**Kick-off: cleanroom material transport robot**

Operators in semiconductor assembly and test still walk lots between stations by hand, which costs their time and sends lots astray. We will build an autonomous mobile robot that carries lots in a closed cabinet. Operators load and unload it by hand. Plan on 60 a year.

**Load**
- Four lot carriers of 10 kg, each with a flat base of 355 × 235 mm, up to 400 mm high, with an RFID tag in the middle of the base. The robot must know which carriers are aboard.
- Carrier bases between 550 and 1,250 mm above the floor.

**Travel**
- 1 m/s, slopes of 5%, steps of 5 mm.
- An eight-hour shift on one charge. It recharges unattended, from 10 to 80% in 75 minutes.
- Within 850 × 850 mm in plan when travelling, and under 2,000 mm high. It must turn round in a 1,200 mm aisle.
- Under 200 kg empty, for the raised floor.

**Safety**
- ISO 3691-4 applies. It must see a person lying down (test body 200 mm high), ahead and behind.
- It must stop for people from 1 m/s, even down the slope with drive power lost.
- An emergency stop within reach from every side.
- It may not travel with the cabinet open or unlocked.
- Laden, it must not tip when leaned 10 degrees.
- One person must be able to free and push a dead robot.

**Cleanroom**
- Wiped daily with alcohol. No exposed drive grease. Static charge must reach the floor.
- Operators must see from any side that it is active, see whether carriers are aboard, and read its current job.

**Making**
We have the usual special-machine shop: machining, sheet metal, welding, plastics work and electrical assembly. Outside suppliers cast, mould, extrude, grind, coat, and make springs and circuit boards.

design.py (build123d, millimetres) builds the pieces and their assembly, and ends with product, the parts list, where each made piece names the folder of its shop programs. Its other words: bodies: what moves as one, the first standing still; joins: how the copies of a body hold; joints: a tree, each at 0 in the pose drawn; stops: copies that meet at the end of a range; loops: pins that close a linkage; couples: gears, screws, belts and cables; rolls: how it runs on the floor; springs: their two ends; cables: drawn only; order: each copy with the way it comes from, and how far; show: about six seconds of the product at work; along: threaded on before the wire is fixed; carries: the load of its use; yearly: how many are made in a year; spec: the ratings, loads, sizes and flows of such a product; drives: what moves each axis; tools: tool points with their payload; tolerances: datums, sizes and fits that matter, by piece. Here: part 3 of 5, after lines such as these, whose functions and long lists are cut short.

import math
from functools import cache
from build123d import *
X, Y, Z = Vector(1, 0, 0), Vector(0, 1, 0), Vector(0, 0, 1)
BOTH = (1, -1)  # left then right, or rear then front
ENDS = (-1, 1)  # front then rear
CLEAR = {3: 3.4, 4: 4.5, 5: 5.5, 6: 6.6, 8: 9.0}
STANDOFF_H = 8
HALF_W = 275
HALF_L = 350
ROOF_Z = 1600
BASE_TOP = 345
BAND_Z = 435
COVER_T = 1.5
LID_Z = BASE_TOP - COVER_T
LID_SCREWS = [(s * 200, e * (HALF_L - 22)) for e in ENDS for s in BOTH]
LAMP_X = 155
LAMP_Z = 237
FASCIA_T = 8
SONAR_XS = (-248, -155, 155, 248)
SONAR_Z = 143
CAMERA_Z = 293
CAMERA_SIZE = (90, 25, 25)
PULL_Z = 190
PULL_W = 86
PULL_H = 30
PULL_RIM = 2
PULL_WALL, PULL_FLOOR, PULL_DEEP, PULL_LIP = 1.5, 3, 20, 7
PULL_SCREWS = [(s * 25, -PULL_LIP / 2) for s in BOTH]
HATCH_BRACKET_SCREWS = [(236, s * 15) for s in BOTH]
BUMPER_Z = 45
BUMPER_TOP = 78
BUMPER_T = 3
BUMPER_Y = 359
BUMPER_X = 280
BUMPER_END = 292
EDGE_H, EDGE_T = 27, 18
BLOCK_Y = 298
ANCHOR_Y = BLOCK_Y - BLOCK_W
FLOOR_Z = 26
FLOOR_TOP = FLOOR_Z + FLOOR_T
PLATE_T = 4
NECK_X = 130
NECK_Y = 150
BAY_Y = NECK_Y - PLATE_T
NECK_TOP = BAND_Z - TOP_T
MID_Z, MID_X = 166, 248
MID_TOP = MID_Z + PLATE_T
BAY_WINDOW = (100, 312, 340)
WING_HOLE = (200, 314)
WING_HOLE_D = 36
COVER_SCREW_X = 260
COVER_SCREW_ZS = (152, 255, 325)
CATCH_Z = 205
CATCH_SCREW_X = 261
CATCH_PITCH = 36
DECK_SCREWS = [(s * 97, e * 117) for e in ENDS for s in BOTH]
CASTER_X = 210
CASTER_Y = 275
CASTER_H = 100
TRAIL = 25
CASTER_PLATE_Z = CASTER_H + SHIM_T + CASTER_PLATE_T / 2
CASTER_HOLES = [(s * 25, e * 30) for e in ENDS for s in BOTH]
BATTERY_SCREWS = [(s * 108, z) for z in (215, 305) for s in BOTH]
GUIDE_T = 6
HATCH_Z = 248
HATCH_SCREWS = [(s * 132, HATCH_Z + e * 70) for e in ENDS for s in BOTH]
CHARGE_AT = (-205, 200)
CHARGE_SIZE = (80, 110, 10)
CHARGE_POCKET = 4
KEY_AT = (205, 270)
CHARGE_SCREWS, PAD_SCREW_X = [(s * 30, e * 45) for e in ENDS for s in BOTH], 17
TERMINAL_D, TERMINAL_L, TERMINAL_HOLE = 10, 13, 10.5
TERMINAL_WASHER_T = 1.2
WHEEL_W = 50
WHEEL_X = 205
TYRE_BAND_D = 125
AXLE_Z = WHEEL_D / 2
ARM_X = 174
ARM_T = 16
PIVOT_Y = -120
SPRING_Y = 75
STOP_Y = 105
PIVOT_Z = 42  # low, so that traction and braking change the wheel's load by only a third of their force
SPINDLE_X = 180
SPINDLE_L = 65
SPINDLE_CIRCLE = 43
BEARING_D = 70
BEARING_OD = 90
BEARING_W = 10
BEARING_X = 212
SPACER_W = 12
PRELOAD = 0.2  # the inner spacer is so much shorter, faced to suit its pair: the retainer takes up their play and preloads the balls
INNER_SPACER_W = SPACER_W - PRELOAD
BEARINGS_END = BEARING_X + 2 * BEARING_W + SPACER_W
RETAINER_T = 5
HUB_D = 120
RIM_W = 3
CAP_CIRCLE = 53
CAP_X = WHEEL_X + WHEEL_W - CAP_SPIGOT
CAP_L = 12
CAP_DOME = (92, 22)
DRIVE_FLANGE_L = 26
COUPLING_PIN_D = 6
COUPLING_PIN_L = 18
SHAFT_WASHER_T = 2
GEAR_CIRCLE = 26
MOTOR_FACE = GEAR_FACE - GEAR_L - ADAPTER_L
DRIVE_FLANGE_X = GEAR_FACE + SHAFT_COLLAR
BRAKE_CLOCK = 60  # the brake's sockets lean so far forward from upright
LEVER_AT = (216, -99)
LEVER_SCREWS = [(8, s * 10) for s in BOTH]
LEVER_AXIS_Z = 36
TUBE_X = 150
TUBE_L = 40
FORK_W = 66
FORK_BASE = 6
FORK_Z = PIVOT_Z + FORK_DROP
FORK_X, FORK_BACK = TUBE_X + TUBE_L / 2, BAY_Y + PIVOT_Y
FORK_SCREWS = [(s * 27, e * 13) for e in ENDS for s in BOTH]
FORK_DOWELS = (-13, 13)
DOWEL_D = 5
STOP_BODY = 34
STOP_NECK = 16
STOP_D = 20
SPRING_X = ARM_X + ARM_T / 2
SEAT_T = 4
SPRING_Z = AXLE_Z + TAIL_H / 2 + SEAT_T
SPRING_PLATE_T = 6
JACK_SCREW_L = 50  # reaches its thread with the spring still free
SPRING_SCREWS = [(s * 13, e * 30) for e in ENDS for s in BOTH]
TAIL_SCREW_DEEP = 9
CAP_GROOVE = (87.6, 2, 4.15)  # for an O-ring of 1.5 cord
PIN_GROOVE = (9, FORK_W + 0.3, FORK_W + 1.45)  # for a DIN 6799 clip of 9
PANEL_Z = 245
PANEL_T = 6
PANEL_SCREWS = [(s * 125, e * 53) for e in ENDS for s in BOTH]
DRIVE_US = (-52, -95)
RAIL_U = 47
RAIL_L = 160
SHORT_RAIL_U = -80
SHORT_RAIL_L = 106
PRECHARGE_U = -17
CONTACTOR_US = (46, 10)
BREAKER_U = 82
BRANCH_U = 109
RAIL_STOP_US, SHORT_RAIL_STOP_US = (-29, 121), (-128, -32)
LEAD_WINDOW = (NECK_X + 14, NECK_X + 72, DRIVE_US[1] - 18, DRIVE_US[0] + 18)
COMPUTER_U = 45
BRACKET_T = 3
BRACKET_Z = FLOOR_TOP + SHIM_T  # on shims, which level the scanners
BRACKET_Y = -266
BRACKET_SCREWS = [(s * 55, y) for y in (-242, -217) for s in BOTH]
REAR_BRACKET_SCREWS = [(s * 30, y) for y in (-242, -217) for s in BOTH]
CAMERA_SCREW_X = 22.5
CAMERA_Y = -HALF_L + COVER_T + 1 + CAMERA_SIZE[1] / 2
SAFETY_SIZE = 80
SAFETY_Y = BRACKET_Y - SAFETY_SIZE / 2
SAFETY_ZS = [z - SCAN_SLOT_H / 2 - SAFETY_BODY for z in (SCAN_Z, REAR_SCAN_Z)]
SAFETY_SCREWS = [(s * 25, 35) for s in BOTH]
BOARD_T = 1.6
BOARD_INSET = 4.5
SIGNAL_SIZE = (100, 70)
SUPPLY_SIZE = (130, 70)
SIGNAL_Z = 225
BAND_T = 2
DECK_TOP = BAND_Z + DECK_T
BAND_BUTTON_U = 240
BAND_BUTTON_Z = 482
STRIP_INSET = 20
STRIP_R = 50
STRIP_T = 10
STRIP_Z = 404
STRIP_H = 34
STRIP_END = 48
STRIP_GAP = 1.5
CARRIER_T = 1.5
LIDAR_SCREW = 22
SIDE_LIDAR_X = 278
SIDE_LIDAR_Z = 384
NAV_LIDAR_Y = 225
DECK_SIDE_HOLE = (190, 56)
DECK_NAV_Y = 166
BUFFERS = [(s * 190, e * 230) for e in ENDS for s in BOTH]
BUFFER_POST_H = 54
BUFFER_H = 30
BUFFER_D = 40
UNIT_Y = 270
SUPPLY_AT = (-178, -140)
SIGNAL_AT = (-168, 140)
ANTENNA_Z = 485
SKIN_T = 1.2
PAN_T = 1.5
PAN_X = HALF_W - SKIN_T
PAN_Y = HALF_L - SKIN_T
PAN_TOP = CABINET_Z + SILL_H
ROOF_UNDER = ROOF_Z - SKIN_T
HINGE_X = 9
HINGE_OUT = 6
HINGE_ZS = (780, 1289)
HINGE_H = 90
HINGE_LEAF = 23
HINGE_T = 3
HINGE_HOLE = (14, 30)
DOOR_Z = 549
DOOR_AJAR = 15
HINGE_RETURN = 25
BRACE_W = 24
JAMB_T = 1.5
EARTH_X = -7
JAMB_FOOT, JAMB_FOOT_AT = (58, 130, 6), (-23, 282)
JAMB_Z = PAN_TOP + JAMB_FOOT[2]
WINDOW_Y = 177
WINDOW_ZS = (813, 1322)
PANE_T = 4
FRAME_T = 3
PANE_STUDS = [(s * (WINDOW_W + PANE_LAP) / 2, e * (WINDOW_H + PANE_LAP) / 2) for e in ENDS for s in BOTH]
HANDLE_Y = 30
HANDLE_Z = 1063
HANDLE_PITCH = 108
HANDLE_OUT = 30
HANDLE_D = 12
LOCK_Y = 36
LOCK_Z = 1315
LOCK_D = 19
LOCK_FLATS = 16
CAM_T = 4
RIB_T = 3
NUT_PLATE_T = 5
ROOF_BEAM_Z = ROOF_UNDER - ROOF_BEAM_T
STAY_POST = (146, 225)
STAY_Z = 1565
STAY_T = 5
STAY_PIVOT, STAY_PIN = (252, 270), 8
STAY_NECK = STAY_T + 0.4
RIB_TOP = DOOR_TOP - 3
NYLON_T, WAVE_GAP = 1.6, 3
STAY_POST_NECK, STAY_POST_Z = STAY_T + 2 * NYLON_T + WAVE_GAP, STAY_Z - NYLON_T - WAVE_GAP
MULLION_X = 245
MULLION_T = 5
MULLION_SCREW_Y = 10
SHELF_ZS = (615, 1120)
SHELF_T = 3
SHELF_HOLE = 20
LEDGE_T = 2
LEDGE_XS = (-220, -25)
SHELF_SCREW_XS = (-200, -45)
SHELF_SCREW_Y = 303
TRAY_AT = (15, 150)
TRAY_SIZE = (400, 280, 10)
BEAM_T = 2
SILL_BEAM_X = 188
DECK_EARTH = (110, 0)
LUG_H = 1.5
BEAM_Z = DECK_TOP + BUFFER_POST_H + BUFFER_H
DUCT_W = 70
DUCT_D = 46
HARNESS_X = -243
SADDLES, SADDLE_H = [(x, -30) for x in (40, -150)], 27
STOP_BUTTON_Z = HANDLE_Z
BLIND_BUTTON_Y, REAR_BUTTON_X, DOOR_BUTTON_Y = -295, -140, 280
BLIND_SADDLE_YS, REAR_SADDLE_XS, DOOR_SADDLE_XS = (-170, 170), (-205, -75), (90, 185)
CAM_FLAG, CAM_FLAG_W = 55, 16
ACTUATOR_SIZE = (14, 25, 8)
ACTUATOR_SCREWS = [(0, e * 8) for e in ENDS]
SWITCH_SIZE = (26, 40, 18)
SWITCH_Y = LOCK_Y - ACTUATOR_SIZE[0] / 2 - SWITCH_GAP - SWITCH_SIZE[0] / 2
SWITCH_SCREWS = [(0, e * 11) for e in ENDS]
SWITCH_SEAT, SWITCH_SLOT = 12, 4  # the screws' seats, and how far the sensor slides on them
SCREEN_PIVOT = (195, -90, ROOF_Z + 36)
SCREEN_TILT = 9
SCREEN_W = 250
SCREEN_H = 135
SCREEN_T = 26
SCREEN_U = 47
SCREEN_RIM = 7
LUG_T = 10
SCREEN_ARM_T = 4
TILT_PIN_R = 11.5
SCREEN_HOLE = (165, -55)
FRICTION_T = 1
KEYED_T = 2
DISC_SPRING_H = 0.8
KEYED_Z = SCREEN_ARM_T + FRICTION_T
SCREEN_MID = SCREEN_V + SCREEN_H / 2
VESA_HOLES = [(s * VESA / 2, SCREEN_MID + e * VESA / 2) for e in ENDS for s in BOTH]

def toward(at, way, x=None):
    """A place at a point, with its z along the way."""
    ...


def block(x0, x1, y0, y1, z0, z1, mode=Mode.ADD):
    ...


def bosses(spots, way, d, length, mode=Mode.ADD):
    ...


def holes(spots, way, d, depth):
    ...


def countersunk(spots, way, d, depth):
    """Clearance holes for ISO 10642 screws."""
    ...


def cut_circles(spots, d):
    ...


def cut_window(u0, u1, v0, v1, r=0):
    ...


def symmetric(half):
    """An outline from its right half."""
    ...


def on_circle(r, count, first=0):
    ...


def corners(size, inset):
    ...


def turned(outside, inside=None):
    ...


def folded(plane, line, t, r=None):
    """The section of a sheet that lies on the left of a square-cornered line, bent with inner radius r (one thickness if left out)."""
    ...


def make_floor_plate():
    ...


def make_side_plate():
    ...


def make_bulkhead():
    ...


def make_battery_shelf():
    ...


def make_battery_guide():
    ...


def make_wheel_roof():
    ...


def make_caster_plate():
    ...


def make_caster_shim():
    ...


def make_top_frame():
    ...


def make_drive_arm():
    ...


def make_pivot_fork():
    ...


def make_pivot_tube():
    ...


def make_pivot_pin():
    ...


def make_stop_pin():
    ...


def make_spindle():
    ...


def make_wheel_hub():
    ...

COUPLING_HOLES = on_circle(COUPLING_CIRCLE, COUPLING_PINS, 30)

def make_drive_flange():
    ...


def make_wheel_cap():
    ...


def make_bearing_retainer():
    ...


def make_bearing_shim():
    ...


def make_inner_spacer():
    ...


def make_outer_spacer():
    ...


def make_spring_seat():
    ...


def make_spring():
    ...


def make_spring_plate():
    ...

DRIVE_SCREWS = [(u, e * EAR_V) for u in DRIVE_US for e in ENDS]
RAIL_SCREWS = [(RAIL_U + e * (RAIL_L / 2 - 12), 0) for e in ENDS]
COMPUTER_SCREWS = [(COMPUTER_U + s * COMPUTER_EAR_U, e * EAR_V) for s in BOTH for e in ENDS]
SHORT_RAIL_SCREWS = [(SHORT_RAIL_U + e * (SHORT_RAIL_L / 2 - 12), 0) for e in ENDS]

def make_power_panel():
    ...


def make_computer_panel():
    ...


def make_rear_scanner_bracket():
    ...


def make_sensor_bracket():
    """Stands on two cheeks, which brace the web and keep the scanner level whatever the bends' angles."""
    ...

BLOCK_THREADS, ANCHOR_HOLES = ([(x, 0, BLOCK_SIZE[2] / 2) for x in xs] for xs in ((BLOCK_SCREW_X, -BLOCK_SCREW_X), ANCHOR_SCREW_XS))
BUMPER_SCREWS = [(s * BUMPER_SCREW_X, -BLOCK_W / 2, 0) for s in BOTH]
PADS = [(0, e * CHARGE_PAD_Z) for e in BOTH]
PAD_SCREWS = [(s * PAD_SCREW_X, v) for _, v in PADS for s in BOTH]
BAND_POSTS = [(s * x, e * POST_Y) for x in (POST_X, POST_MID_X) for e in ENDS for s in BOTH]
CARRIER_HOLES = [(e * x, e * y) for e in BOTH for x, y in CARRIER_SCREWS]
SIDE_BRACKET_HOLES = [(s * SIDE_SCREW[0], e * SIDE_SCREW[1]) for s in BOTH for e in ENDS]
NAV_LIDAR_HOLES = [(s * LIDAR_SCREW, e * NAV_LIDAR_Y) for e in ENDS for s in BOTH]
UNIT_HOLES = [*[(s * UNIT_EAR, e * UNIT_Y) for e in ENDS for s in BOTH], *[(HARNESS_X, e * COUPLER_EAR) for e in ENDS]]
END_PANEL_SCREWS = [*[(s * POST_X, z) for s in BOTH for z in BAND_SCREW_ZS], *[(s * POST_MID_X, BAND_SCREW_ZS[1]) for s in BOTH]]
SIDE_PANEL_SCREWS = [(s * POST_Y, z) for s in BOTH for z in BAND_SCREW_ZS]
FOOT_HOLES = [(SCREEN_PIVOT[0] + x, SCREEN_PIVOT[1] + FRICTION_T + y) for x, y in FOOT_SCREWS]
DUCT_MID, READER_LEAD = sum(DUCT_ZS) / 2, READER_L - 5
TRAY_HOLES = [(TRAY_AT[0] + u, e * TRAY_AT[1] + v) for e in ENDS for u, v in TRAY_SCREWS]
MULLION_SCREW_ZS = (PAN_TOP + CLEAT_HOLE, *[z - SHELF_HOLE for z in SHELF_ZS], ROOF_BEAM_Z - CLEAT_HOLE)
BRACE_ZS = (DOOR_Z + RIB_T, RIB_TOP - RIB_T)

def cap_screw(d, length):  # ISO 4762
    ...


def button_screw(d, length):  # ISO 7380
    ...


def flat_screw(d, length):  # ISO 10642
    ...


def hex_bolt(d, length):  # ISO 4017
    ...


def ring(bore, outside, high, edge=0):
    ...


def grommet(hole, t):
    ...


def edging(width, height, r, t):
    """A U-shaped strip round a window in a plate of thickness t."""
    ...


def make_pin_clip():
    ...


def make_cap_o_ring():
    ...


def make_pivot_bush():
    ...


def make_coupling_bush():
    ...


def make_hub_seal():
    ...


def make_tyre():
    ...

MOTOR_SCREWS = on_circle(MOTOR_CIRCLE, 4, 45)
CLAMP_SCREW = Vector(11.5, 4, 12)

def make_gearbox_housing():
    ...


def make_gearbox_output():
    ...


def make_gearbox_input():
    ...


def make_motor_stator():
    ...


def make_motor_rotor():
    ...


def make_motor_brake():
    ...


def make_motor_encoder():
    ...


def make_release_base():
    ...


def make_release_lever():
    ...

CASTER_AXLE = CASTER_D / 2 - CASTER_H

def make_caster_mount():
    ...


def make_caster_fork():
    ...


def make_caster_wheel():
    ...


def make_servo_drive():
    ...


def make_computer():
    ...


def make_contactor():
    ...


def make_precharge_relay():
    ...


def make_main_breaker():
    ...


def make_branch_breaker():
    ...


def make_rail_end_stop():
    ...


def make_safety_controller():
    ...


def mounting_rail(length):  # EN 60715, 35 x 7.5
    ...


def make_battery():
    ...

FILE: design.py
@cache
def make_bumper_edge():
    with BuildPart() as part:  # runs round both corners, to the ends of the bumper's returns
        with BuildLine() as path:
            FilletPolyline(*symmetric([(BUMPER_X, -BUMPER_END), (BUMPER_X, -BUMPER_Y)]), radius=2 * BUMPER_T)
        with BuildSketch(Plane.XZ.offset(BUMPER_END).shift_origin((BUMPER_X, -BUMPER_END, 0))) as section:
            Polygon((0, EDGE_H / 2), (0, -EDGE_H / 2), (EDGE_T, -EDGE_H / 2), (EDGE_T, -1.5), (EDGE_T - 3, 0), (EDGE_T, 1.5), (EDGE_T, EDGE_H / 2), align=None)
            fillet(section.vertices().filter_by(lambda v: v.X > 1 and abs(v.Y) > 5), 4)
        sweep(path=path.line)
    return part.part


@cache
def make_light_strip():
    x, y = HALF_W - STRIP_INSET, HALF_L - STRIP_INSET
    with BuildPart() as part:
        extrude(folded(Plane.XY, [(STRIP_GAP, -y), (x, -y), (x, -STRIP_END)], STRIP_T, STRIP_R - STRIP_T), STRIP_H / 2, both=True)
        rims = part.edges().filter_by(lambda e: abs(abs(e.center().Z) - STRIP_H / 2) < 0.01)
        fillet([e for e in rims if e.center().X > x - 0.1 or e.center().Y < 0.1 - y or e.geom_type == GeomType.CIRCLE and e.radius > STRIP_R - 1], 5)
    return part.part


@cache
def make_hatch_pull():
    with BuildPart() as part:
        with BuildSketch():
            SlotOverall(PULL_W + 2 * PULL_RIM, PULL_H + 2 * PULL_RIM)
        extrude(amount=PULL_WALL)
        with BuildSketch():
            SlotOverall(PULL_W, PULL_H)
        extrude(amount=-PULL_DEEP)
        with BuildSketch(Plane.YZ):
            Polygon(*symmetric([(PULL_H / 2, -6), (PULL_H / 2 + 0.7, -COVER_T)]), align=None)
        extrude(amount=10, both=True)
        for depth, lip in ((PULL_FLOOR - PULL_DEEP, 0), (PULL_WALL, PULL_LIP)):  # the pocket, then its mouth: the fingers hook behind the lip
            with BuildSketch():
                SlotOverall(PULL_W - 2 * PULL_WALL, PULL_H - 2 * PULL_WALL)
                cut_window(-PULL_W, PULL_W, PULL_H / 2 - PULL_WALL - lip, PULL_H)
            extrude(amount=depth, mode=Mode.SUBTRACT)
        holes([(u, v, -PULL_DEEP) for u, v in PULL_SCREWS], Z, CLEAR[5], PULL_FLOOR)
    return part.part


@cache
def make_hatch_catch():
    with BuildPart() as part:
        block(-8, HALF_W - COVER_T - CATCH_SCREW_X, -12, 12, 0, 14)
        block(-8, 8, -CATCH_PITCH / 2 - 6, CATCH_PITCH / 2 + 6, 0, 4.5)
        holes([(0, e * CATCH_PITCH / 2, 0) for e in ENDS], Z, CLEAR[4], 4.5)
    return part.part


@cache
def make_buffer():
    with BuildPart() as part:
        turned([(8, -12, 0.8), (8, 0), (BUFFER_D, 0), (BUFFER_D, 3), (BUFFER_D - 4, BUFFER_H / 2), (BUFFER_D, BUFFER_H - 3), (BUFFER_D, BUFFER_H)])
        holes([(0, 0, BUFFER_H)], -Z, 8, 10)
    return part.part


@cache
def make_door_switch():
    with BuildPart() as part:
        Box(*SWITCH_SIZE, align=(Align.CENTER, Align.CENTER, Align.MIN))
        for z, width in ((0, CLEAR[3]), (SWITCH_SEAT, 6.5)):
            with BuildSketch(Plane.XY.offset(z)):
                with Locations(*SWITCH_SCREWS):
                    SlotCenterToCenter(SWITCH_SLOT, width)
            extrude(amount=SWITCH_SIZE[2], mode=Mode.SUBTRACT)
    return part.part


@cache
def make_switch_actuator():
    with BuildPart() as part:
        with BuildSketch():
            RectangleRounded(*ACTUATOR_SIZE[:2], 2)
            cut_circles(ACTUATOR_SCREWS, CLEAR[3])
        extrude(amount=ACTUATOR_SIZE[2])
    return part.part

def hinge_leaf(side, knuckles, gaps):
    """One half of a butt hinge about z; the cabinet's face lies at y = HINGE_OUT."""
    block(side, side * HINGE_LEAF, HINGE_OUT - HINGE_T, HINGE_OUT, -HINGE_H / 2, HINGE_H / 2)
    for z0, z1 in gaps:
        holes([(0, 0, z0)], Z, 2 * HINGE_OUT, z1 - z0)
    for z0, z1 in knuckles:
        bosses([(0, 0, z0)], Z, 2 * HINGE_OUT - 1, z1 - z0)
    countersunk([(side * HINGE_HOLE[0], HINGE_OUT - HINGE_T, e * HINGE_HOLE[1]) for e in ENDS], Y, 4, HINGE_T)


@cache
def make_hinge_fixed_leaf():
    with BuildPart() as part:
        hinge_leaf(-1, [(-HINGE_H / 2, -22), (22, HINGE_H / 2)], [(-22, 22)])
        bosses([(0, 0, -HINGE_H / 2 - 2)], Z, 6, HINGE_H + 4)
    return part.part


@cache
def make_hinge_door_leaf():
    with BuildPart() as part:
        hinge_leaf(1, [(-21.9, 21.9)], [(-HINGE_H / 2, -21.9), (21.9, HINGE_H / 2)])
        holes([(0, 0, -HINGE_H / 2)], Z, 6.06, HINGE_H)
    return part.part


@cache
def make_door_handle():
    with BuildPart() as part:
        with BuildLine(Plane.XZ) as path:
            FilletPolyline((-HANDLE_PITCH / 2, 0), (-HANDLE_PITCH / 2, HANDLE_OUT), (HANDLE_PITCH / 2, HANDLE_OUT), (HANDLE_PITCH / 2, 0), radius=HANDLE_D)
        with BuildSketch():
            with Locations((-HANDLE_PITCH / 2, 0)):
                Circle(HANDLE_D / 2)
        sweep(path=path.line)
        holes([(e * HANDLE_PITCH / 2, 0, 0) for e in ENDS], Z, 5, 12)
    return part.part


LOCK_DEEP = HALF_W - MULLION_X


@cache
def make_lock_housing():
    with BuildPart() as part:
        with BuildSketch():
            Circle(LOCK_D / 2)
            Rectangle(LOCK_FLATS, LOCK_D, mode=Mode.INTERSECT)
        extrude(amount=0.2 - LOCK_DEEP)
        turned([(23, 0), (23, 4, 1.5)])
        holes([(0, 0, 4)], -Z, 12.06, LOCK_DEEP + 4)
    return part.part


@cache
def make_lock_key():
    with BuildPart() as part:
        turned([(12, -LOCK_DEEP), (12, 4.1), (14, 4.1), (14, 6)])
        block(-3.5, 3.5, -3.5, 3.5, 0.1 - LOCK_DEEP - CAM_T, -LOCK_DEEP)
        holes([(0, 0, -LOCK_DEEP - CAM_T)], Z, 4, 10)
        with BuildSketch(Plane.YZ):
            with Locations((0, 17)):
                RectangleRounded(22, 22, 7)
        extrude(amount=1.2, both=True)
    return part.part


SCREEN_PORT_V = (55, 100)


@cache
def make_screen():
    with BuildPart() as part:
        with BuildSketch(Plane.YZ.offset(SCREEN_U)):
            with Locations((0, SCREEN_MID)):
                RectangleRounded(SCREEN_W, SCREEN_H, 4)
        extrude(amount=SCREEN_T)
        front, (w, h) = SCREEN_U + SCREEN_T, (SCREEN_W / 2 - SCREEN_RIM, SCREEN_H / 2 - SCREEN_RIM)
        block(front - 2, front, -w, w, SCREEN_MID - h, SCREEN_MID + h, Mode.SUBTRACT)
        block(SCREEN_U + 7, front - 7, -SCREEN_W / 2, 2 - SCREEN_W / 2, *SCREEN_PORT_V, Mode.SUBTRACT)
        bosses([(SCREEN_U + 10, -SCREEN_W / 2, 114)], -Y, 13, 9)
        holes([(SCREEN_U, y, v) for y, v in VESA_HOLES], X, 4, 7)  # VESA 75
    return part.part


@cache
def make_screen_glass():
    with BuildPart() as part:
        front, (w, h) = SCREEN_U + SCREEN_T, (SCREEN_W / 2 - SCREEN_RIM, SCREEN_H / 2 - SCREEN_RIM)
        block(front - 2, front, -w, w, SCREEN_MID - h, SCREEN_MID + h)
    return part.part


@cache
def make_screen_port_cover():
    with BuildPart() as part:
        block(SCREEN_U + 7, SCREEN_U + SCREEN_T - 7, -SCREEN_W / 2 - 0.5, 2 - SCREEN_W / 2, *SCREEN_PORT_V)
    return part.part


@cache
def make_tilt_knob():  # DIN 464
    with BuildPart() as part:
        turned([(6, -20, 0.6), (6, 0), (12, 0), (12, 10), (24, 10, 0.6), (24, 15, 0.6)])
    return part.part


# Places
def axle(side, x, y=0, z=AXLE_Z):
    """On a drive unit, x from the middle plane: z outward, x rearward."""
    return toward((side * x, y, z), side * X, Y)


def pivot(side, x):
    return axle(side, x, PIVOT_Y, PIVOT_Z)


def upright(side, x):
    return axle(side, x) * Rot(0, 0, 90 - 90 * side)


def panel(side):
    """The face of the left or right mounting panel: z outward, y up."""
    return toward((side * (NECK_X + PANEL_T), 0, PANEL_Z), side * X, side * Y)


def front(x, z, out=0):
    return toward((x, -HALF_L - out, z), -Y, X)


def rear(x, z, out=0):
    return toward((x, HALF_L + out, z), Y, -X)


def door(end):
    """Takes what is drawn on a shut door to where that door stands."""
    hinge = (HINGE_X, end * (HALF_L + HINGE_OUT), 0)
    return Pos(*hinge) * Rot(0, 0, DOOR_AJAR if end > 0 else 0) * Pos(*hinge).inverse()


def on_door(end, y, z, out=0):
    """On a door's side face, y from its free edge's plane: z outward, y up."""
    return door(end) * toward((HALF_W + out, end * y, z), X, Y)


def stay_pivot(end):
    return (door(end) * Pos(STAY_PIVOT[0], end * STAY_PIVOT[1], STAY_Z)).position


def stay_post(end):
    return Vector(STAY_POST[0], end * STAY_POST[1], STAY_Z)


def spots(place, points, z=0, flip=False):
    return [place * Pos(x, y, z) * Rot(180 * flip, 0, 0) for x, y in points]


def both(places):
    return [place for side in BOTH for place in places(side)]


def ends(places):
    return [place for end in ENDS for place in places(end)]


HERE, TURN, FLIP = Location(), Rot(0, 0, 180), Rot(180, 0, 0)
ON_DECK, UNDER_DECK = Pos(0, 0, DECK_TOP), Pos(0, 0, BAND_Z)
CASTERS = [Pos(s * CASTER_X, e * CASTER_Y, CASTER_H) for e in ENDS for s in BOTH]
SIDE_SCANNERS = [toward((s * SIDE_LIDAR_X, 0, SIDE_LIDAR_Z), s * X, s * Y) for s in BOTH]  # blind sides up: each hangs a curtain along its flank
NAV_SCANNERS = [toward((0, e * NAV_LIDAR_Y, BAND_Z), -Z, -e * X) for e in ENDS]  # blind sides to the neck: each sees 240 degrees
SAFETY_SCANNERS = [turn * Pos(0, SAFETY_Y, z) for turn, z in zip((HERE, TURN), SAFETY_ZS)]
BRAKES = [upright(s, MOTOR_FACE) * Rot(0, 0, s * BRAKE_CLOCK) for s in BOTH]
LEVER = toward((-LEVER_AT[0], LEVER_AT[1], MID_Z), -Z, -X)
FRONT_BOARD = toward((0, BRACKET_Y + BRACKET_T + STANDOFF_H, SIGNAL_Z), Y, -X)
BAND_BOARD, SUPPLY_BOARD = (ON_DECK * Pos(*at, STANDOFF_H) for at in (SIGNAL_AT, SUPPLY_AT))
BOARDS = [(FRONT_BOARD, SIGNAL_SIZE), (BAND_BOARD, SIGNAL_SIZE), (SUPPLY_BOARD, SUPPLY_SIZE)]
BLOCKS, ANCHORS = ([turn * Pos(0, -y, (FLOOR_TOP + BUMPER_Z) / 2) for turn in (HERE, TURN)] for y in (BLOCK_Y, ANCHOR_Y))
PULLS = [toward((s * HALF_W, 0, PULL_Z), s * X, s * Y) for s in BOTH]
CHARGER = rear(*CHARGE_AT)
TERMINALS = spots(CHARGER, PADS, CHARGE_SIZE[2] - CHARGE_POCKET, True)
RESET, SOUNDER = (toward((s * HALF_W, s * BAND_BUTTON_U, BAND_BUTTON_Z), s * X) for s in BOTH)
BUTTONS = [toward((-HALF_W, BLIND_BUTTON_Y, STOP_BUTTON_Z), -X), rear(REAR_BUTTON_X, STOP_BUTTON_Z), on_door(1, DOOR_BUTTON_Y, STOP_BUTTON_Z)]
COUPLER = ON_DECK * Pos(HARNESS_X, 0)
SWITCHES = [toward((MULLION_X, e * SWITCH_Y, LOCK_Z + e * CAM_FLAG), -X, -Y) for e in ENDS]
READERS = [Pos(TRAY_AT[0], e * TRAY_AT[1], z) for z in SHELF_ZS for e in ENDS]
WINDOWS = ends(lambda e: [on_door(e, WINDOW_Y, z) for z in WINDOW_ZS])
HINGES = [(e, Pos(HINGE_X, e * (HALF_L + HINGE_OUT), z) * Rot(90 + 90 * e, 0, 0)) for e in ENDS for z in HINGE_ZS]
LOCKS = [on_door(e, LOCK_Y, LOCK_Z) for e in ENDS]
KEYS = [LOCKS[0], LOCKS[1] * Rot(0, 0, 90)]
ACTUATORS = [at * Pos(0, -CAM_FLAG, -LOCK_DEEP - CAM_T) * FLIP for at in KEYS]
STAYS = [toward(stay_pivot(e), Z, stay_post(e) - stay_pivot(e)) for e in ENDS]
STAY_POSTS = [Pos(STAY_POST[0], e * STAY_POST[1], STAY_POST_Z) for e in ENDS]
TILT_AXIS = toward(SCREEN_PIVOT, -Y, X)
SCREEN = Pos(SCREEN_PIVOT[0], 0, SCREEN_PIVOT[2]) * Rot(0, SCREEN_TILT, 0)
END_PANELS = [front(0, BAND_Z, -BAND_T), rear(0, BAND_Z, -BAND_T)]
SIDE_PANELS = [toward((s * (HALF_W - BAND_T), 0, BAND_Z), s * X, s * Y) for s in BOTH]
JAMBS = [Pos(0, e * (HALF_L - HINGE_RETURN), (JAMB_Z + ROOF_UNDER) / 2) * Rot(90 - 90 * e, 0, 0) for e in ENDS]
DUCT = Pos(-PAN_X, 0, DUCT_MID) * Rot(0, 0, -90)
SHELF_HOLES = [(x, e * SHELF_SCREW_Y, z) for z in SHELF_ZS for e in ENDS for x in SHELF_SCREW_XS]
EARTHS = [  # on the deck and the sill beam, then on each jamb and its door
    ON_DECK * Pos(*DECK_EARTH), Pos(SILL_BEAM_X, 0, BEAM_Z) * FLIP,
    *[at for e, jamb in zip(ENDS, JAMBS) for at in (jamb * toward((EARTH_X, 0, 0), -Y), door(e) * toward((HINGE_X + HINGE_HOLE[0], e * (PAN_Y - NUT_PLATE_T), HINGE_ZS[0]), -e * Y))]]
INNER_RING_XS, OUTER_RING_XS = ((BEARING_X, BEARING_X + BEARING_W + w) for w in (INNER_SPACER_W, SPACER_W))
FLANGE_FACES = {s: axle(s, DRIVE_FLANGE_X + DRIVE_FLANGE_L) for s in BOTH}

AT = {
    "Floor plate": [Pos(0, 0, FLOOR_Z)],
    "Side plate": [Pos(s * (NECK_X - PLATE_T / 2), 0, 0) for s in BOTH],
    "Bulkhead": [Pos(0, e * (NECK_Y - PLATE_T / 2), 0) for e in ENDS],
    "Battery shelf": [Pos(0, 0, MID_Z)],
    "Battery guide": [Pos(0, 0, MID_TOP + GUIDE_T / 2) * Rot(0, 90 - 90 * s, 0) for s in BOTH],
    "Wheel roof": [Pos(0, 0, MID_Z + PLATE_T / 2) * Rot(0, 90 - 90 * s, 0) for s in BOTH],
    "Caster plate": [Pos(0, 0, CASTER_PLATE_Z) * Rot(90 - 90 * e, 0, 0) * Rot(0, 90 - 90 * s, 0) for e in ENDS for s in BOTH],
    "Top frame": [Pos(0, 0, NECK_TOP)],
    "Caster shim": CASTERS,
    "Caster mount": CASTERS,
    "Caster fork": CASTERS,
    "Caster wheel": [at * toward((0, TRAIL, CASTER_AXLE), X) for at in CASTERS],
    "Caster screw, thread lock": [place for at in CASTERS for place in spots(at, CASTER_HOLES, -3, True)],
    "Drive arm": [axle(1, s * SPRING_X - ARM_T / 2) for s in BOTH],
    "Pivot tube": [pivot(s, TUBE_X) for s in BOTH],
    "Pivot bush": both(lambda s: [pivot(s, TUBE_X), pivot(s, TUBE_X + TUBE_L) * FLIP]),
    "Pivot fork": [axle(1, s * FORK_X, PIVOT_Y, FORK_Z) for s in BOTH],
    "Pivot pin": [pivot(s, FORK_X + FORK_W / 2) * FLIP for s in BOTH],
    "Pin clip": [pivot(s, FORK_X + FORK_W / 2 - PIN_GROOVE[2] + 0.025) for s in BOTH],
    "Fork dowel": both(lambda s: [toward((s * FORK_X + u, -BAY_Y + FORK_BASE, FORK_Z), -Y) for u in FORK_DOWELS]),
    "Fork screw, thread lock": both(lambda s: [toward((s * FORK_X + u, -NECK_Y, FORK_Z + v), -Y) for u, v in FORK_SCREWS]),
    "Stop pin": [axle(s, ARM_X, STOP_Y) * FLIP for s in BOTH],
    "Stop sleeve": [axle(s, ARM_X - STOP_BODY, STOP_Y) * FLIP for s in BOTH],
    "Stop screw, thread lock": [axle(s, ARM_X + ARM_T, STOP_Y) for s in BOTH],
    "Spindle": [axle(s, SPINDLE_X) for s in BOTH],
    "Spindle screw, thread lock": both(lambda s: spots(axle(s, ARM_X), on_circle(SPINDLE_CIRCLE, 4), flip=True)),
    "Wheel hub": [axle(s, WHEEL_X) for s in BOTH],
    "Tyre": [axle(s, WHEEL_X) for s in BOTH],
    "Tyre band": [axle(s, WHEEL_X) for s in BOTH],
    "Hub seal": [axle(s, WHEEL_X - RIM_W) for s in BOTH],
    "Wheel bearing inner ring": both(lambda s: [axle(s, x) for x in INNER_RING_XS]),
    "Wheel bearing outer ring": both(lambda s: [axle(s, x) for x in OUTER_RING_XS]),
    "Inner spacer": [axle(s, BEARING_X + BEARING_W) for s in BOTH],
    "Outer spacer": [axle(s, BEARING_X + BEARING_W) for s in BOTH],
    "Bearing shim": [axle(s, BEARINGS_END - PRELOAD) for s in BOTH],
    "Bearing wave spring": [axle(s, BEARINGS_END) for s in BOTH],
    "Bearing retainer": [axle(s, SPINDLE_X + SPINDLE_L) for s in BOTH],
    "Gearbox screw, thread lock": both(lambda s: spots(axle(s, SPINDLE_X + SPINDLE_L + RETAINER_T), on_circle(GEAR_CIRCLE, 4, 45))),
    "Drive flange": [axle(s, DRIVE_FLANGE_X) for s in BOTH],
    "Coupling bush": both(lambda s: spots(FLANGE_FACES[s], COUPLING_HOLES, flip=True)),
    "Shaft washer": [FLANGE_FACES[s] for s in BOTH],
    "Shaft screw, thread lock": [FLANGE_FACES[s] * Pos(0, 0, SHAFT_WASHER_T) for s in BOTH],
    "Wheel cap": [axle(s, CAP_X) for s in BOTH],
    "Coupling pin": both(lambda s: spots(axle(s, CAP_X), COUPLING_HOLES, CAP_DOME[1], True)),
    "Cap O-ring": [axle(s, CAP_X + sum(CAP_GROOVE[1:]) / 2) for s in BOTH],
    "Cap screw, thread lock": both(lambda s: spots(axle(s, CAP_X + CAP_L), on_circle(CAP_CIRCLE, 6))),
    **{name: [axle(s, MOTOR_FACE) for s in BOTH] for name in ("Gearbox housing", "Gearbox output", "Gearbox input")},
    **{name: [upright(s, MOTOR_FACE) for s in BOTH] for name in ("Motor stator", "Motor rotor", "Motor encoder")},
    "Motor brake": BRAKES,
    "Motor screw, thread lock": both(lambda s: spots(axle(s, MOTOR_FACE - 6), MOTOR_SCREWS, flip=True)),
    "Clamp screw": [axle(s, MOTOR_FACE) * toward(CLAMP_SCREW, Y) for s in BOTH],
    "Spring": [Pos(s * SPRING_X, SPRING_Y, SPRING_Z) for s in BOTH],
    "Spring seat": both(lambda s: [Pos(s * SPRING_X, SPRING_Y, SPRING_Z - SEAT_T), Pos(s * SPRING_X, SPRING_Y, MID_TOP) * FLIP]),
    "Seat screw, thread lock": both(lambda s: [Pos(s * SPRING_X, SPRING_Y, SPRING_Z - SEAT_T + TAIL_SCREW_DEEP), Pos(s * SPRING_X, SPRING_Y, MID_TOP - TAIL_SCREW_DEEP) * FLIP]),
    "Spring plate": [Pos(s * SPRING_X, SPRING_Y, MID_TOP) for s in BOTH],
    "Spring plate screw, thread lock": both(lambda s: spots(Pos(s * SPRING_X, SPRING_Y, MID_TOP), SPRING_SCREWS, SPRING_PLATE_T)),
    "Brake release base": [LEVER],
    "Brake release lever": [LEVER * Pos(0, 0, LEVER_AXIS_Z)],
    "Brake release screw": spots(LEVER, LEVER_SCREWS, -PLATE_T, True),
    "Power panel": [panel(1) * Pos(0, 0, -PANEL_T)],
    "Computer panel": [panel(-1) * Pos(0, 0, -PANEL_T)],
    "Panel screw": both(lambda s: spots(panel(s), PANEL_SCREWS)),
    "Servo drive": [panel(1) * Pos(u, 0) for u in DRIVE_US],
    "Power rail": [panel(1) * Pos(RAIL_U, 0)],
    "Contactor": [panel(1) * Pos(u, 0) for u in CONTACTOR_US],
    "Precharge relay": [panel(1) * Pos(PRECHARGE_U, 0)],
    "Main breaker": [panel(1) * Pos(BREAKER_U, 0)],
    "Branch breaker": [panel(1) * Pos(BRANCH_U, 0)],
    "Rail end stop": [panel(s) * Pos(u, 0) for s, us in zip(BOTH, (RAIL_STOP_US, SHORT_RAIL_STOP_US)) for u in us],
    "Computer": [panel(-1) * Pos(COMPUTER_U, 0)],
    "Safety rail": [panel(-1) * Pos(SHORT_RAIL_U, 0)],
    "Safety controller": [panel(-1) * Pos(SHORT_RAIL_U, 0)],
    "Drive screw": spots(panel(1), DRIVE_SCREWS, 3),
    "Computer screw": spots(panel(-1), COMPUTER_SCREWS, 3),
    "Rail screw": spots(panel(1), RAIL_SCREWS, 1) + spots(panel(-1), SHORT_RAIL_SCREWS, 1),
    "Battery": [Pos(0, NECK_Y, MID_TOP)],
    "Battery screw": [toward((x, NECK_Y + 3, z), Y) for x, z in BATTERY_SCREWS],
    "Wing grommet": [toward((s * WING_HOLE[0], e * BAY_Y, WING_HOLE[1]), e * Y) for s, e in ((1, 1), (-1, 1), (-1, -1))],
    "Bay edging": [toward((s * (NECK_X - PLATE_T), 0, sum(BAY_WINDOW[1:]) / 2), s * X, Y) for s in BOTH],
    "Motor lead edging": [Pos(s * sum(LEAD_WINDOW[:2]) / 2, sum(LEAD_WINDOW[2:]) / 2, MID_Z) for s in BOTH],
    "Sensor bracket": [HERE],
    "Rear scanner bracket": [TURN],
    "Scanner shim": spots(HERE, BRACKET_SCREWS, FLOOR_TOP) + spots(TURN, REAR_BRACKET_SCREWS, FLOOR_TOP),
    "Bracket screw": spots(HERE, BRACKET_SCREWS, BRACKET_Z + BRACKET_T) + spots(TURN, REAR_BRACKET_SCREWS, BRACKET_Z + BRACKET_T),
    "Safety scanner": SAFETY_SCANNERS,
    "Safety scanner window": SAFETY_SCANNERS,
    "Safety scanner screw": [at * toward((x, SAFETY_SIZE / 2 + BRACKET_T, z), Y) for at in SAFETY_SCANNERS for x, z in SAFETY_SCREWS],
    "Depth camera": [Pos(0, CAMERA_Y, CAMERA_Z)],
    "Camera screw": spots(HERE, [(s * CAMERA_SCREW_X, CAMERA_Y) for s in BOTH], CAMERA_Z - CAMERA_SIZE[2] / 2 - BRACKET_T, True),
    "Signal board": [FRONT_BOARD, BAND_BOARD],
    "Supply board": [SUPPLY_BOARD],
    "Board spacer": [place for at, size in BOARDS for place in spots(at, corners(size, BOARD_INSET), -STANDOFF_H)],
    "Board screw": [place for at, size in BOARDS for place in spots(at, corners(size, BOARD_INSET), BOARD_T)],
    "Front cover": [HERE],
    "Rear cover": [HERE],
    "Cover nut": ends(lambda e: [toward((s * COVER_SCREW_X, e * (NECK_Y + COVER_T), z), e * Y) for s in BOTH for z in COVER_SCREW_ZS]),
    "Cover screw": ends(lambda e: [toward((s * COVER_SCREW_X, e * BAY_Y, z), -e * Y) for s in BOTH for z in COVER_SCREW_ZS]),
    "Lid nut": spots(HERE, LID_SCREWS, LID_Z - COVER_T, True),
    "Base lid": [Pos(0, 0, LID_Z)],
    "Lid screw": spots(HERE, LID_SCREWS, BASE_TOP),
    "Fascia": [front(0, LAMP_Z)],
    "Headlight": [front(s * LAMP_X, LAMP_Z, FASCIA_T) for s in BOTH],
    "Headlight lens": [front(s * LAMP_X, LAMP_Z, FASCIA_T + 3) for s in BOTH],
    "Headlight nut": [front(s * LAMP_X, LAMP_Z, -COVER_T) * FLIP for s in BOTH],
    "Ultrasonic sensor": [front(x, SONAR_Z) for x in SONAR_XS],
    "Sensor nut": [front(x, SONAR_Z, -COVER_T) * FLIP for x in SONAR_XS],
    "Camera bezel": [front(0, CAMERA_Z)],
    "Battery hatch": [rear(0, HATCH_Z)],
    "Hatch nut": [rear(x, z, -COVER_T) * FLIP for x, z in HATCH_SCREWS],
    "Hatch screw": [rear(x, z, COVER_T) for x, z in HATCH_SCREWS],
    "Charge block": [CHARGER],
    "Charge block nut": spots(CHARGER, CHARGE_SCREWS, -COVER_T, True),
    "Charge block screw, thread lock": spots(CHARGER, CHARGE_SCREWS, CHARGE_SIZE[2]),
    "Charge pad": spots(CHARGER, PADS, CHARGE_SIZE[2] - CHARGE_POCKET),
    "Pad screw, thread lock": spots(CHARGER, PAD_SCREWS, flip=True),
    "Charge terminal": TERMINALS,
    "Charge lug": [at * Pos(0, 0, TERMINAL_L) for at in TERMINALS],
    "Terminal washer": [at * Pos(0, 0, TERMINAL_L + LUG_H) for at in TERMINALS],
    "Terminal screw": [at * Pos(0, 0, TERMINAL_L + LUG_H + TERMINAL_WASHER_T) for at in TERMINALS],
    "Key switch": [rear(*KEY_AT)],
    "Key switch nut": [rear(*KEY_AT, -COVER_T) * FLIP],
    "Side hatch": [turn * Pos(HALF_W, 0, 0) for turn in (HERE, TURN)],
    "Hatch pull": PULLS,
    "Hatch bracket": [HERE, TURN],
    "Hatch bracket screw": [place for turn in (HERE, TURN) for place in spots(turn, HATCH_BRACKET_SCREWS, MID_TOP + PLATE_T)],
    "Side hatch screw, thread lock": [place for at in PULLS for place in spots(at, PULL_SCREWS, PULL_FLOOR - PULL_DEEP)],
    "Hatch catch": both(lambda s: [toward((s * CATCH_SCREW_X, e * BAY_Y, CATCH_Z), -e * Y, s * X) for e in ENDS]),
    "Catch screw": both(lambda s: [toward((s * CATCH_SCREW_X, e * (BAY_Y - 4.5), CATCH_Z + k * CATCH_PITCH / 2), -e * Y) for e in ENDS for k in ENDS]),
    "Bumper": [HERE, TURN],
    "Bumper edge": [turn * Pos(0, 0, (BUMPER_Z + BUMPER_TOP) / 2) for turn in (HERE, TURN)],
    "Bumper anchor": ANCHORS,
    "Anchor screw, thread lock": [at * Pos(hole) for at in ANCHORS for hole in ANCHOR_HOLES],
    "Bumper block": BLOCKS,
    "Bumper screw": [at * toward(hole, -Y) for at in BLOCKS for hole in BUMPER_SCREWS],
    "Bumper block screw": [at * Pos(hole) * Pos(0, 0, BUMPER_T) for at in BLOCKS for hole in BLOCK_THREADS],
    "Deck": [UNDER_DECK],
    "Deck edging": [UNDER_DECK],
    "Scanner lead edging": spots(UNDER_DECK, [(0, e * DECK_NAV_Y) for e in ENDS]),
    "Deck grommet": spots(UNDER_DECK, [(s * DECK_SIDE_HOLE[0], e * DECK_SIDE_HOLE[1]) for s in BOTH for e in ENDS]),
    "Deck screw": spots(ON_DECK, DECK_SCREWS),
    "Band post": [ON_DECK * Pos(x, y) * Rot(0, 0, {(1, 1): 0, (-1, 1): 90, (-1, -1): 180, (1, -1): 270}[x / abs(x), y / abs(y)]) for x, y in BAND_POSTS],
    "Band post screw": spots(UNDER_DECK, BAND_POSTS, flip=True),
    "Front band panel": END_PANELS[:1],
    "Rear band panel": END_PANELS[1:],
    "Side band panel": SIDE_PANELS,
    "End panel screw": [place for at in END_PANELS for place in spots(at * Pos(0, -BAND_Z), END_PANEL_SCREWS, BAND_T)],
    "Side panel screw": [place for at in SIDE_PANELS for place in spots(at * Pos(0, -BAND_Z), SIDE_PANEL_SCREWS, BAND_T)],
    "Antenna": [rear(0, ANTENNA_Z)],
    "Antenna nut": [rear(0, ANTENNA_Z, -BAND_T) * FLIP],
    "Strip carrier": [HERE, TURN],
    "Carrier screw": spots(UNDER_DECK, CARRIER_HOLES, -CARRIER_T, True),
    "Light strip": [turn * Pos(0, 0, STRIP_Z) * Rot(0, 90 - 90 * s, 0) for turn in (HERE, TURN) for s in BOTH],
    "Scanner bracket": [HERE, TURN],
    "Scanner guard": [HERE, TURN],
    "Scanner bracket screw": spots(UNDER_DECK, SIDE_BRACKET_HOLES, -BRACKET_T, True),
    "Side scanner": SIDE_SCANNERS,
    "Side scanner window": SIDE_SCANNERS,
    "Side scanner screw": [place for at in SIDE_SCANNERS for place in spots(at, [(s * LIDAR_SCREW, 0) for s in BOTH], -BRACKET_T, True)],
    "Navigation scanner": NAV_SCANNERS,
    "Navigation scanner window": NAV_SCANNERS,
    "Navigation scanner screw": spots(ON_DECK, NAV_LIDAR_HOLES),
    "Converter": [ON_DECK * Pos(0, -UNIT_Y)],
    "Network switch": [ON_DECK * Pos(0, UNIT_Y)],
    "Harness coupler": [COUPLER],
    "Unit screw": spots(ON_DECK, UNIT_HOLES, 3),
    "Buffer post": spots(ON_DECK, BUFFERS),
    "Buffer post screw": spots(UNDER_DECK, BUFFERS, flip=True),
    "Buffer": spots(ON_DECK, BUFFERS, BUFFER_POST_H),
    "Buffer screw": spots(HERE, BUFFERS, BEAM_Z + BEAM_T),
    "Floor pan": [Pos(0, 0, PAN_TOP)],
    "Floor beam": [Pos(0, e * abs(BUFFERS[0][1]), PAN_TOP - PAN_T) * FLIP for e in ENDS],
    "Sill beam": [Pos(SILL_BEAM_X, 0, PAN_TOP - PAN_T) * Rot(0, 0, 90) * FLIP],
    "Cabinet shell": [HERE],
    "Jamb": JAMBS,
    "Jamb foot": [Pos(JAMB_FOOT_AT[0], e * JAMB_FOOT_AT[1], PAN_TOP) for e in ENDS],
    "Roof": [Pos(0, 0, ROOF_Z)],
    "Roof beam": [Pos(0, 0, ROOF_BEAM_Z)],
    "Cable duct": [DUCT],
    "Reader lead grommet": [DUCT * toward((0, DUCT_D, SHELF_ZS[1] - READER_LEAD - DUCT_MID), -Y)],
    "Button lead grommet": [DUCT * toward((-s * DUCT_W / 2, DUCT_D / 2, STOP_BUTTON_Z - DUCT_MID), s * X) for s in BOTH],
    "Earth nut": [EARTHS[k] * Pos(0, 0, -t) * FLIP for k, t in ((1, BEAM_T), (2, JAMB_T), (4, JAMB_T))],
    "Earth lug": EARTHS,
    "Earth screw": [at * Pos(0, 0, LUG_H) for at in EARTHS],
    "Shelf ledge": [Pos(sum(LEDGE_XS) / 2, e * PAN_Y, z - SHELF_T) * Rot(0, 0, 90 - 90 * e) for z in SHELF_ZS for e in ENDS],
    "Post cleat": [Pos(MULLION_X, 0, PAN_TOP), Pos(MULLION_X, 0, ROOF_BEAM_Z) * FLIP],
    "Stay post": STAY_POSTS,
    "Harness grommet": [Pos(HARNESS_X, 0, PAN_TOP - PAN_T)],
    "Roof gland": [Pos(*SCREEN_HOLE, ROOF_Z)],
    "Cable saddle": spots(HERE, SADDLES, ROOF_UNDER),
    "Wall saddle": [toward((-PAN_X, y, STOP_BUTTON_Z), -X, Y) for y in BLIND_SADDLE_YS] + [rear(x, STOP_BUTTON_Z, -SKIN_T) for x in REAR_SADDLE_XS],
    "Door saddle": [door(1) * rear(x, STOP_BUTTON_Z, -SKIN_T) for x in DOOR_SADDLE_XS],
    "Gland nut": [Pos(*SCREEN_HOLE, ROOF_UNDER) * FLIP],
    "Door switch": SWITCHES,
    "Switch screw": [place for at in SWITCHES for place in spots(at, SWITCH_SCREWS, SWITCH_SEAT)],
    "Switch actuator": ACTUATORS,
    "Actuator screw, thread lock": [place for at in ACTUATORS for place in spots(at, ACTUATOR_SCREWS, ACTUATOR_SIZE[2])],
    "Emergency stop button": BUTTONS,
    "Reset button": [RESET],
    "Sounder": [SOUNDER],
    "Button nut": [at * Pos(0, 0, -t) * FLIP for at, t in zip((*BUTTONS, RESET, SOUNDER), 3 * [SKIN_T] + 2 * [BAND_T])],
    "Shelf": [Pos(0, 0, z) for z in SHELF_ZS],
    "Shelf screw": [Pos(*at) for at in SHELF_HOLES],
    "Ledge nut": [Pos(*at) * Pos(0, 0, -SHELF_T - LEDGE_T) * FLIP for at in SHELF_HOLES],
    "Shelf nut": [toward((MULLION_X - SHELF_T, s * MULLION_SCREW_Y, z - SHELF_HOLE), -X) for z in SHELF_ZS for s in BOTH],
    "Carrier tray": READERS,
    "Tray nut": [place for z in SHELF_ZS for place in spots(HERE, TRAY_HOLES, z - SHELF_T, True)],
    "Tray screw, thread lock": [place for z in SHELF_ZS for place in spots(HERE, TRAY_HOLES, z + TRAY_SIZE[2])],
    "Tag reader": READERS,
    "Reader nut": [at * Pos(0, 0, -SHELF_T) * FLIP for at in READERS],
    "Centre post": [Pos(MULLION_X, 0, 0)],
    "Post screw": [toward((MULLION_X + MULLION_T, s * MULLION_SCREW_Y, z), X) for z in MULLION_SCREW_ZS for s in BOTH],
    "Door gasket": [Pos(MULLION_X + MULLION_T, 0, 0)],
    "Front door": [door(-1)],
    "Rear door": [door(1)],
    "Door rib": ends(lambda e: [door(e) * Pos(0, 0, z) * Rot(90 + 90 * e, 0, 0) for z in (DOOR_Z + RIB_T / 2, RIB_TOP - RIB_T / 2)]),
    "Door brace": [door(e) * Pos(PAN_X - BRACE_W, e * (PAN_Y - BRACE_W), sum(BRACE_ZS) / 2) * Rot(90 - 90 * e, 0, 0) for e in ENDS],
    "Rib nut": [Pos(at.X, at.Y, RIB_TOP) for at in map(stay_pivot, ENDS)],
    "Window pane": [at * Pos(0, 0, -SKIN_T - PANE_T) for at in WINDOWS],
    "Window frame": [at * Pos(0, 0, -SKIN_T - PANE_T - FRAME_T) for at in WINDOWS],
    "Window stud": [place for at in WINDOWS for place in spots(at, PANE_STUDS, flip=True)],
    "Window nut": [place for at in WINDOWS for place in spots(at, PANE_STUDS, -SKIN_T - PANE_T - FRAME_T, True)],
    "Door handle": [on_door(e, HANDLE_Y, HANDLE_Z) * Rot(0, 0, 90) for e in ENDS],
    "Handle screw": ends(lambda e: [on_door(e, HANDLE_Y, HANDLE_Z + k * HANDLE_PITCH / 2, -SKIN_T) * FLIP for k in ENDS]),
    "Lock housing": LOCKS,
    "Lock nut": [at * Pos(0, 0, -SKIN_T) * Rot(0, 0, 90) * FLIP for at in LOCKS],
    "Lock key": KEYS,
    "Lock cam": [at * Pos(0, 0, -LOCK_DEEP - CAM_T) for at in KEYS],
    "Cam washer": [at * Pos(0, 0, -LOCK_DEEP - CAM_T) * FLIP for at in KEYS],

    "Cam screw, thread lock": [at * Pos(0, 0, -LOCK_DEEP - CAM_T - 1) * FLIP for at in KEYS],
    "Hinge fixed leaf": [at for _, at in HINGES],
    "Hinge door leaf": [door(e) * at for e, at in HINGES],
    "Shell nut plate": [at * toward((-HINGE_HOLE[0], HINGE_OUT + SKIN_T, 0), Y, X) for _, at in HINGES],
    "Door nut plate": [door(e) * at * toward((HINGE_HOLE[0], HINGE_OUT + SKIN_T, 0), Y, X) for e, at in HINGES],
    "Shell hinge screw": [at * toward((-HINGE_HOLE[0], HINGE_OUT - HINGE_T, k * HINGE_HOLE[1]), -Y) for _, at in HINGES for k in ENDS],
    "Door hinge screw": [door(e) * at * toward((HINGE_HOLE[0], HINGE_OUT - HINGE_T, k * HINGE_HOLE[1]), -Y) for e, at in HINGES for k in ENDS],
    "Door stay": STAYS,
    "Stay bush": [at * Pos(0, 0, STAY_T - STAY_NECK) for at in STAYS],
    "Stay washer": [at * Pos(0, 0, STAY_T - STAY_NECK) * FLIP for at in STAYS],
    "Stay pivot screw, thread lock": [at * Pos(0, 0, STAY_T - STAY_NECK - 1) * FLIP for at in STAYS],
    "Stay friction washer": [at * Pos(0, 0, WAVE_GAP + z) for at in STAY_POSTS for z in (NYLON_T + STAY_T, 0)],
    "Stay wave washer": STAY_POSTS,
    "Stay post washer": [at * FLIP for at in STAY_POSTS],
    "Stay post screw, thread lock": [at * Pos(0, 0, -1) * FLIP for at in STAY_POSTS],
    "Screen foot": [TILT_AXIS * Pos(0, 0, -FRICTION_T)],
    "Friction washer": [TILT_AXIS * Pos(0, 0, z) for z in (-FRICTION_T, SCREEN_ARM_T)],
    "Keyed washer": [TILT_AXIS * Pos(0, 0, KEYED_Z)],
    "Disc spring": [TILT_AXIS * Pos(0, 0, KEYED_Z + KEYED_T)],
    "Tilt pin": [TILT_AXIS * Pos(-TILT_PIN_R, 0, 0.5 - FRICTION_T - LUG_T)],
    "Foot screw": spots(HERE, FOOT_HOLES, ROOF_BEAM_Z, True),
    "Screen arm": [Pos(0, SCREEN_PIVOT[1], 0) * SCREEN],
    "Tilt knob": [TILT_AXIS * Pos(0, 0, KEYED_Z + KEYED_T + DISC_SPRING_H)],
    **{name: [SCREEN] for name in ("Screen", "Screen glass", "Screen port cover")},
    "Screen screw, thread lock": [SCREEN * toward((SCREEN_U - SCREEN_ARM_T, y, v), -X) for y, v in VESA_HOLES],
}

if __name__ == "__main__":
    assembly = Compound(children=[
        *[place * make_floor_plate() for place in AT["Floor plate"]],  # Floor plate
        *[place * make_side_plate() for place in AT["Side plate"]],  # Side plate
        *[place * make_bulkhead() for place in AT["Bulkhead"]],  # Bulkhead
        *[place * make_battery_shelf() for place in AT["Battery shelf"]],  # Battery shelf
        *[place * make_battery_guide() for place in AT["Battery guide"]],  # Battery guide
        *[place * make_wheel_roof() for place in AT["Wheel roof"]],  # Wheel roof
        *[place * make_caster_plate() for place in AT["Caster plate"]],  # Caster plate
        *[place * make_top_frame() for place in AT["Top frame"]],  # Top frame
        *[place * make_caster_mount() for place in AT["Caster mount"]],  # Caster mount
        *[place * make_caster_fork() for place in AT["Caster fork"]],  # Caster fork
        *[place * make_caster_wheel() for place in AT["Caster wheel"]],  # Caster wheel
        *[place * make_caster_shim() for place in AT["Caster shim"]],  # Caster shim
        *[place * button_screw(6, 10) for place in AT["Caster screw, thread lock"]],  # Caster screw, thread lock
        *[place * make_drive_arm() for place in AT["Drive arm"]],  # Drive arm
        *[place * make_pivot_tube() for place in AT["Pivot tube"]],  # Pivot tube
        *[place * make_pivot_bush() for place in AT["Pivot bush"]],  # Pivot bush
        *[place * make_pivot_fork() for place in AT["Pivot fork"]],  # Pivot fork
        *[place * make_pivot_pin() for place in AT["Pivot pin"]],  # Pivot pin
        *[place * make_pin_clip() for place in AT["Pin clip"]],  # Pin clip
        *[place * ring(0, DOWEL_D, 10, 0.5) for place in AT["Fork dowel"]],  # Fork dowel
        *[place * cap_screw(6, 16) for place in AT["Fork screw, thread lock"]],  # Fork screw, thread lock
        *[place * make_stop_pin() for place in AT["Stop pin"]],  # Stop pin
        *[place * ring(12, STOP_D, STOP_NECK) for place in AT["Stop sleeve"]],  # Stop sleeve
        *[place * cap_screw(6, 25) for place in AT["Stop screw, thread lock"]],  # Stop screw, thread lock
        *[place * make_spindle() for place in AT["Spindle"]],  # Spindle
        *[place * cap_screw(6, 25) for place in AT["Spindle screw, thread lock"]],  # Spindle screw, thread lock
        *[place * make_wheel_hub() for place in AT["Wheel hub"]],  # Wheel hub
        *[place * make_tyre() for place in AT["Tyre"]],  # Tyre
        *[place * ring(HUB_D - 0.09, TYRE_BAND_D, WHEEL_W - 0.3, 0.5) for place in AT["Tyre band"]],  # Tyre band
        *[place * make_hub_seal() for place in AT["Hub seal"]],  # Hub seal
        *[place * ring(BEARING_D, 79.9, BEARING_W, 0.6) for place in AT["Wheel bearing inner ring"]],  # Wheel bearing inner ring
        *[place * ring(80, BEARING_OD, BEARING_W, 0.6) for place in AT["Wheel bearing outer ring"]],  # Wheel bearing outer ring
        *[place * make_inner_spacer() for place in AT["Inner spacer"]],  # Inner spacer
        *[place * make_outer_spacer() for place in AT["Outer spacer"]],  # Outer spacer
        *[place * make_bearing_shim() for place in AT["Bearing shim"]],  # Bearing shim
        *[place * ring(81, BEARING_OD - 0.5, CAP_X - BEARINGS_END) for place in AT["Bearing wave spring"]],  # Bearing wave spring
        *[place * make_bearing_retainer() for place in AT["Bearing retainer"]],  # Bearing retainer
        *[place * flat_screw(5, 30) for place in AT["Gearbox screw, thread lock"]],  # Gearbox screw, thread lock
        *[place * make_drive_flange() for place in AT["Drive flange"]],  # Drive flange
        *[place * make_coupling_bush() for place in AT["Coupling bush"]],  # Coupling bush
        *[place * ring(5.5, 18, SHAFT_WASHER_T) for place in AT["Shaft washer"]],  # Shaft washer
        *[place * button_screw(5, 12) for place in AT["Shaft screw, thread lock"]],  # Shaft screw, thread lock
        *[place * make_wheel_cap() for place in AT["Wheel cap"]],  # Wheel cap
        *[place * ring(0, COUPLING_PIN_D, COUPLING_PIN_L, 0.6) for place in AT["Coupling pin"]],  # Coupling pin
        *[place * make_cap_o_ring() for place in AT["Cap O-ring"]],  # Cap O-ring
        *[place * button_screw(5, 16) for place in AT["Cap screw, thread lock"]],  # Cap screw, thread lock
        *[place * make_gearbox_housing() for place in AT["Gearbox housing"]],  # Gearbox housing
        *[place * make_gearbox_output() for place in AT["Gearbox output"]],  # Gearbox output
        *[place * make_gearbox_input() for place in AT["Gearbox input"]],  # Gearbox input
        *[place * make_motor_stator() for place in AT["Motor stator"]],  # Motor stator
        *[place * make_motor_rotor() for place in AT["Motor rotor"]],  # Motor rotor
        *[place * make_motor_brake() for place in AT["Motor brake"]],  # Motor brake
        *[place * make_motor_encoder() for place in AT["Motor encoder"]],  # Motor encoder
        *[place * cap_screw(4, 16) for place in AT["Motor screw, thread lock"]],  # Motor screw, thread lock
        *[place * cap_screw(4, 12) for place in AT["Clamp screw"]],  # Clamp screw
        *[place * make_spring() for place in AT["Spring"]],  # Spring
        *[place * make_spring_seat() for place in AT["Spring seat"]],  # Spring seat
        *[place * cap_screw(6, 16) for place in AT["Seat screw, thread lock"]],  # Seat screw, thread lock
        *[place * make_spring_plate() for place in AT["Spring plate"]],  # Spring plate
        *[place * hex_bolt(5, JACK_SCREW_L) for place in AT["Spring plate screw, thread lock"]],  # Spring plate screw, thread lock
        *[place * make_release_base() for place in AT["Brake release base"]],  # Brake release base
        *[place * make_release_lever() for place in AT["Brake release lever"]],  # Brake release lever
        *[place * button_screw(4, 12) for place in AT["Brake release screw"]],  # Brake release screw
        *[place * make_power_panel() for place in AT["Power panel"]],  # Power panel
        *[place * make_computer_panel() for place in AT["Computer panel"]],  # Computer panel
        *[place * cap_screw(4, 10) for place in AT["Panel screw"]],  # Panel screw
        *[place * make_servo_drive() for place in AT["Servo drive"]],  # Servo drive
        *[place * mounting_rail(RAIL_L) for place in AT["Power rail"]],  # Power rail
        *[place * make_contactor() for place in AT["Contactor"]],  # Contactor
        *[place * make_precharge_relay() for place in AT["Precharge relay"]],  # Precharge relay
        *[place * make_main_breaker() for place in AT["Main breaker"]],  # Main breaker
        *[place * make_branch_breaker() for place in AT["Branch breaker"]],  # Branch breaker
        *[place * make_rail_end_stop() for place in AT["Rail end stop"]],  # Rail end stop
        *[place * make_computer() for place in AT["Computer"]],  # Computer
        *[place * mounting_rail(SHORT_RAIL_L) for place in AT["Safety rail"]],  # Safety rail
        *[place * make_safety_controller() for place in AT["Safety controller"]],  # Safety controller
        *[place * button_screw(4, 8) for place in AT["Drive screw"]],  # Drive screw
        *[place * button_screw(4, 8) for place in AT["Computer screw"]],  # Computer screw
        *[place * button_screw(4, 6) for place in AT["Rail screw"]],  # Rail screw
        *[place * make_battery() for place in AT["Battery"]],  # Battery
        *[place * cap_screw(4, 8) for place in AT["Battery screw"]],  # Battery screw
        *[place * grommet(WING_HOLE_D, PLATE_T) for place in AT["Wing grommet"]],  # Wing grommet
        *[place * edging(2 * BAY_WINDOW[0], BAY_WINDOW[2] - BAY_WINDOW[1], 8, PLATE_T) for place in AT["Bay edging"]],  # Bay edging
        *[place * edging(LEAD_WINDOW[1] - LEAD_WINDOW[0], LEAD_WINDOW[3] - LEAD_WINDOW[2], 10, PLATE_T) for place in AT["Motor lead edging"]],  # Motor lead edging
        *[place * make_sensor_bracket() for place in AT["Sensor bracket"]],  # Sensor bracket
        *[place * make_rear_scanner_bracket() for place in AT["Rear scanner bracket"]],  # Rear scanner bracket
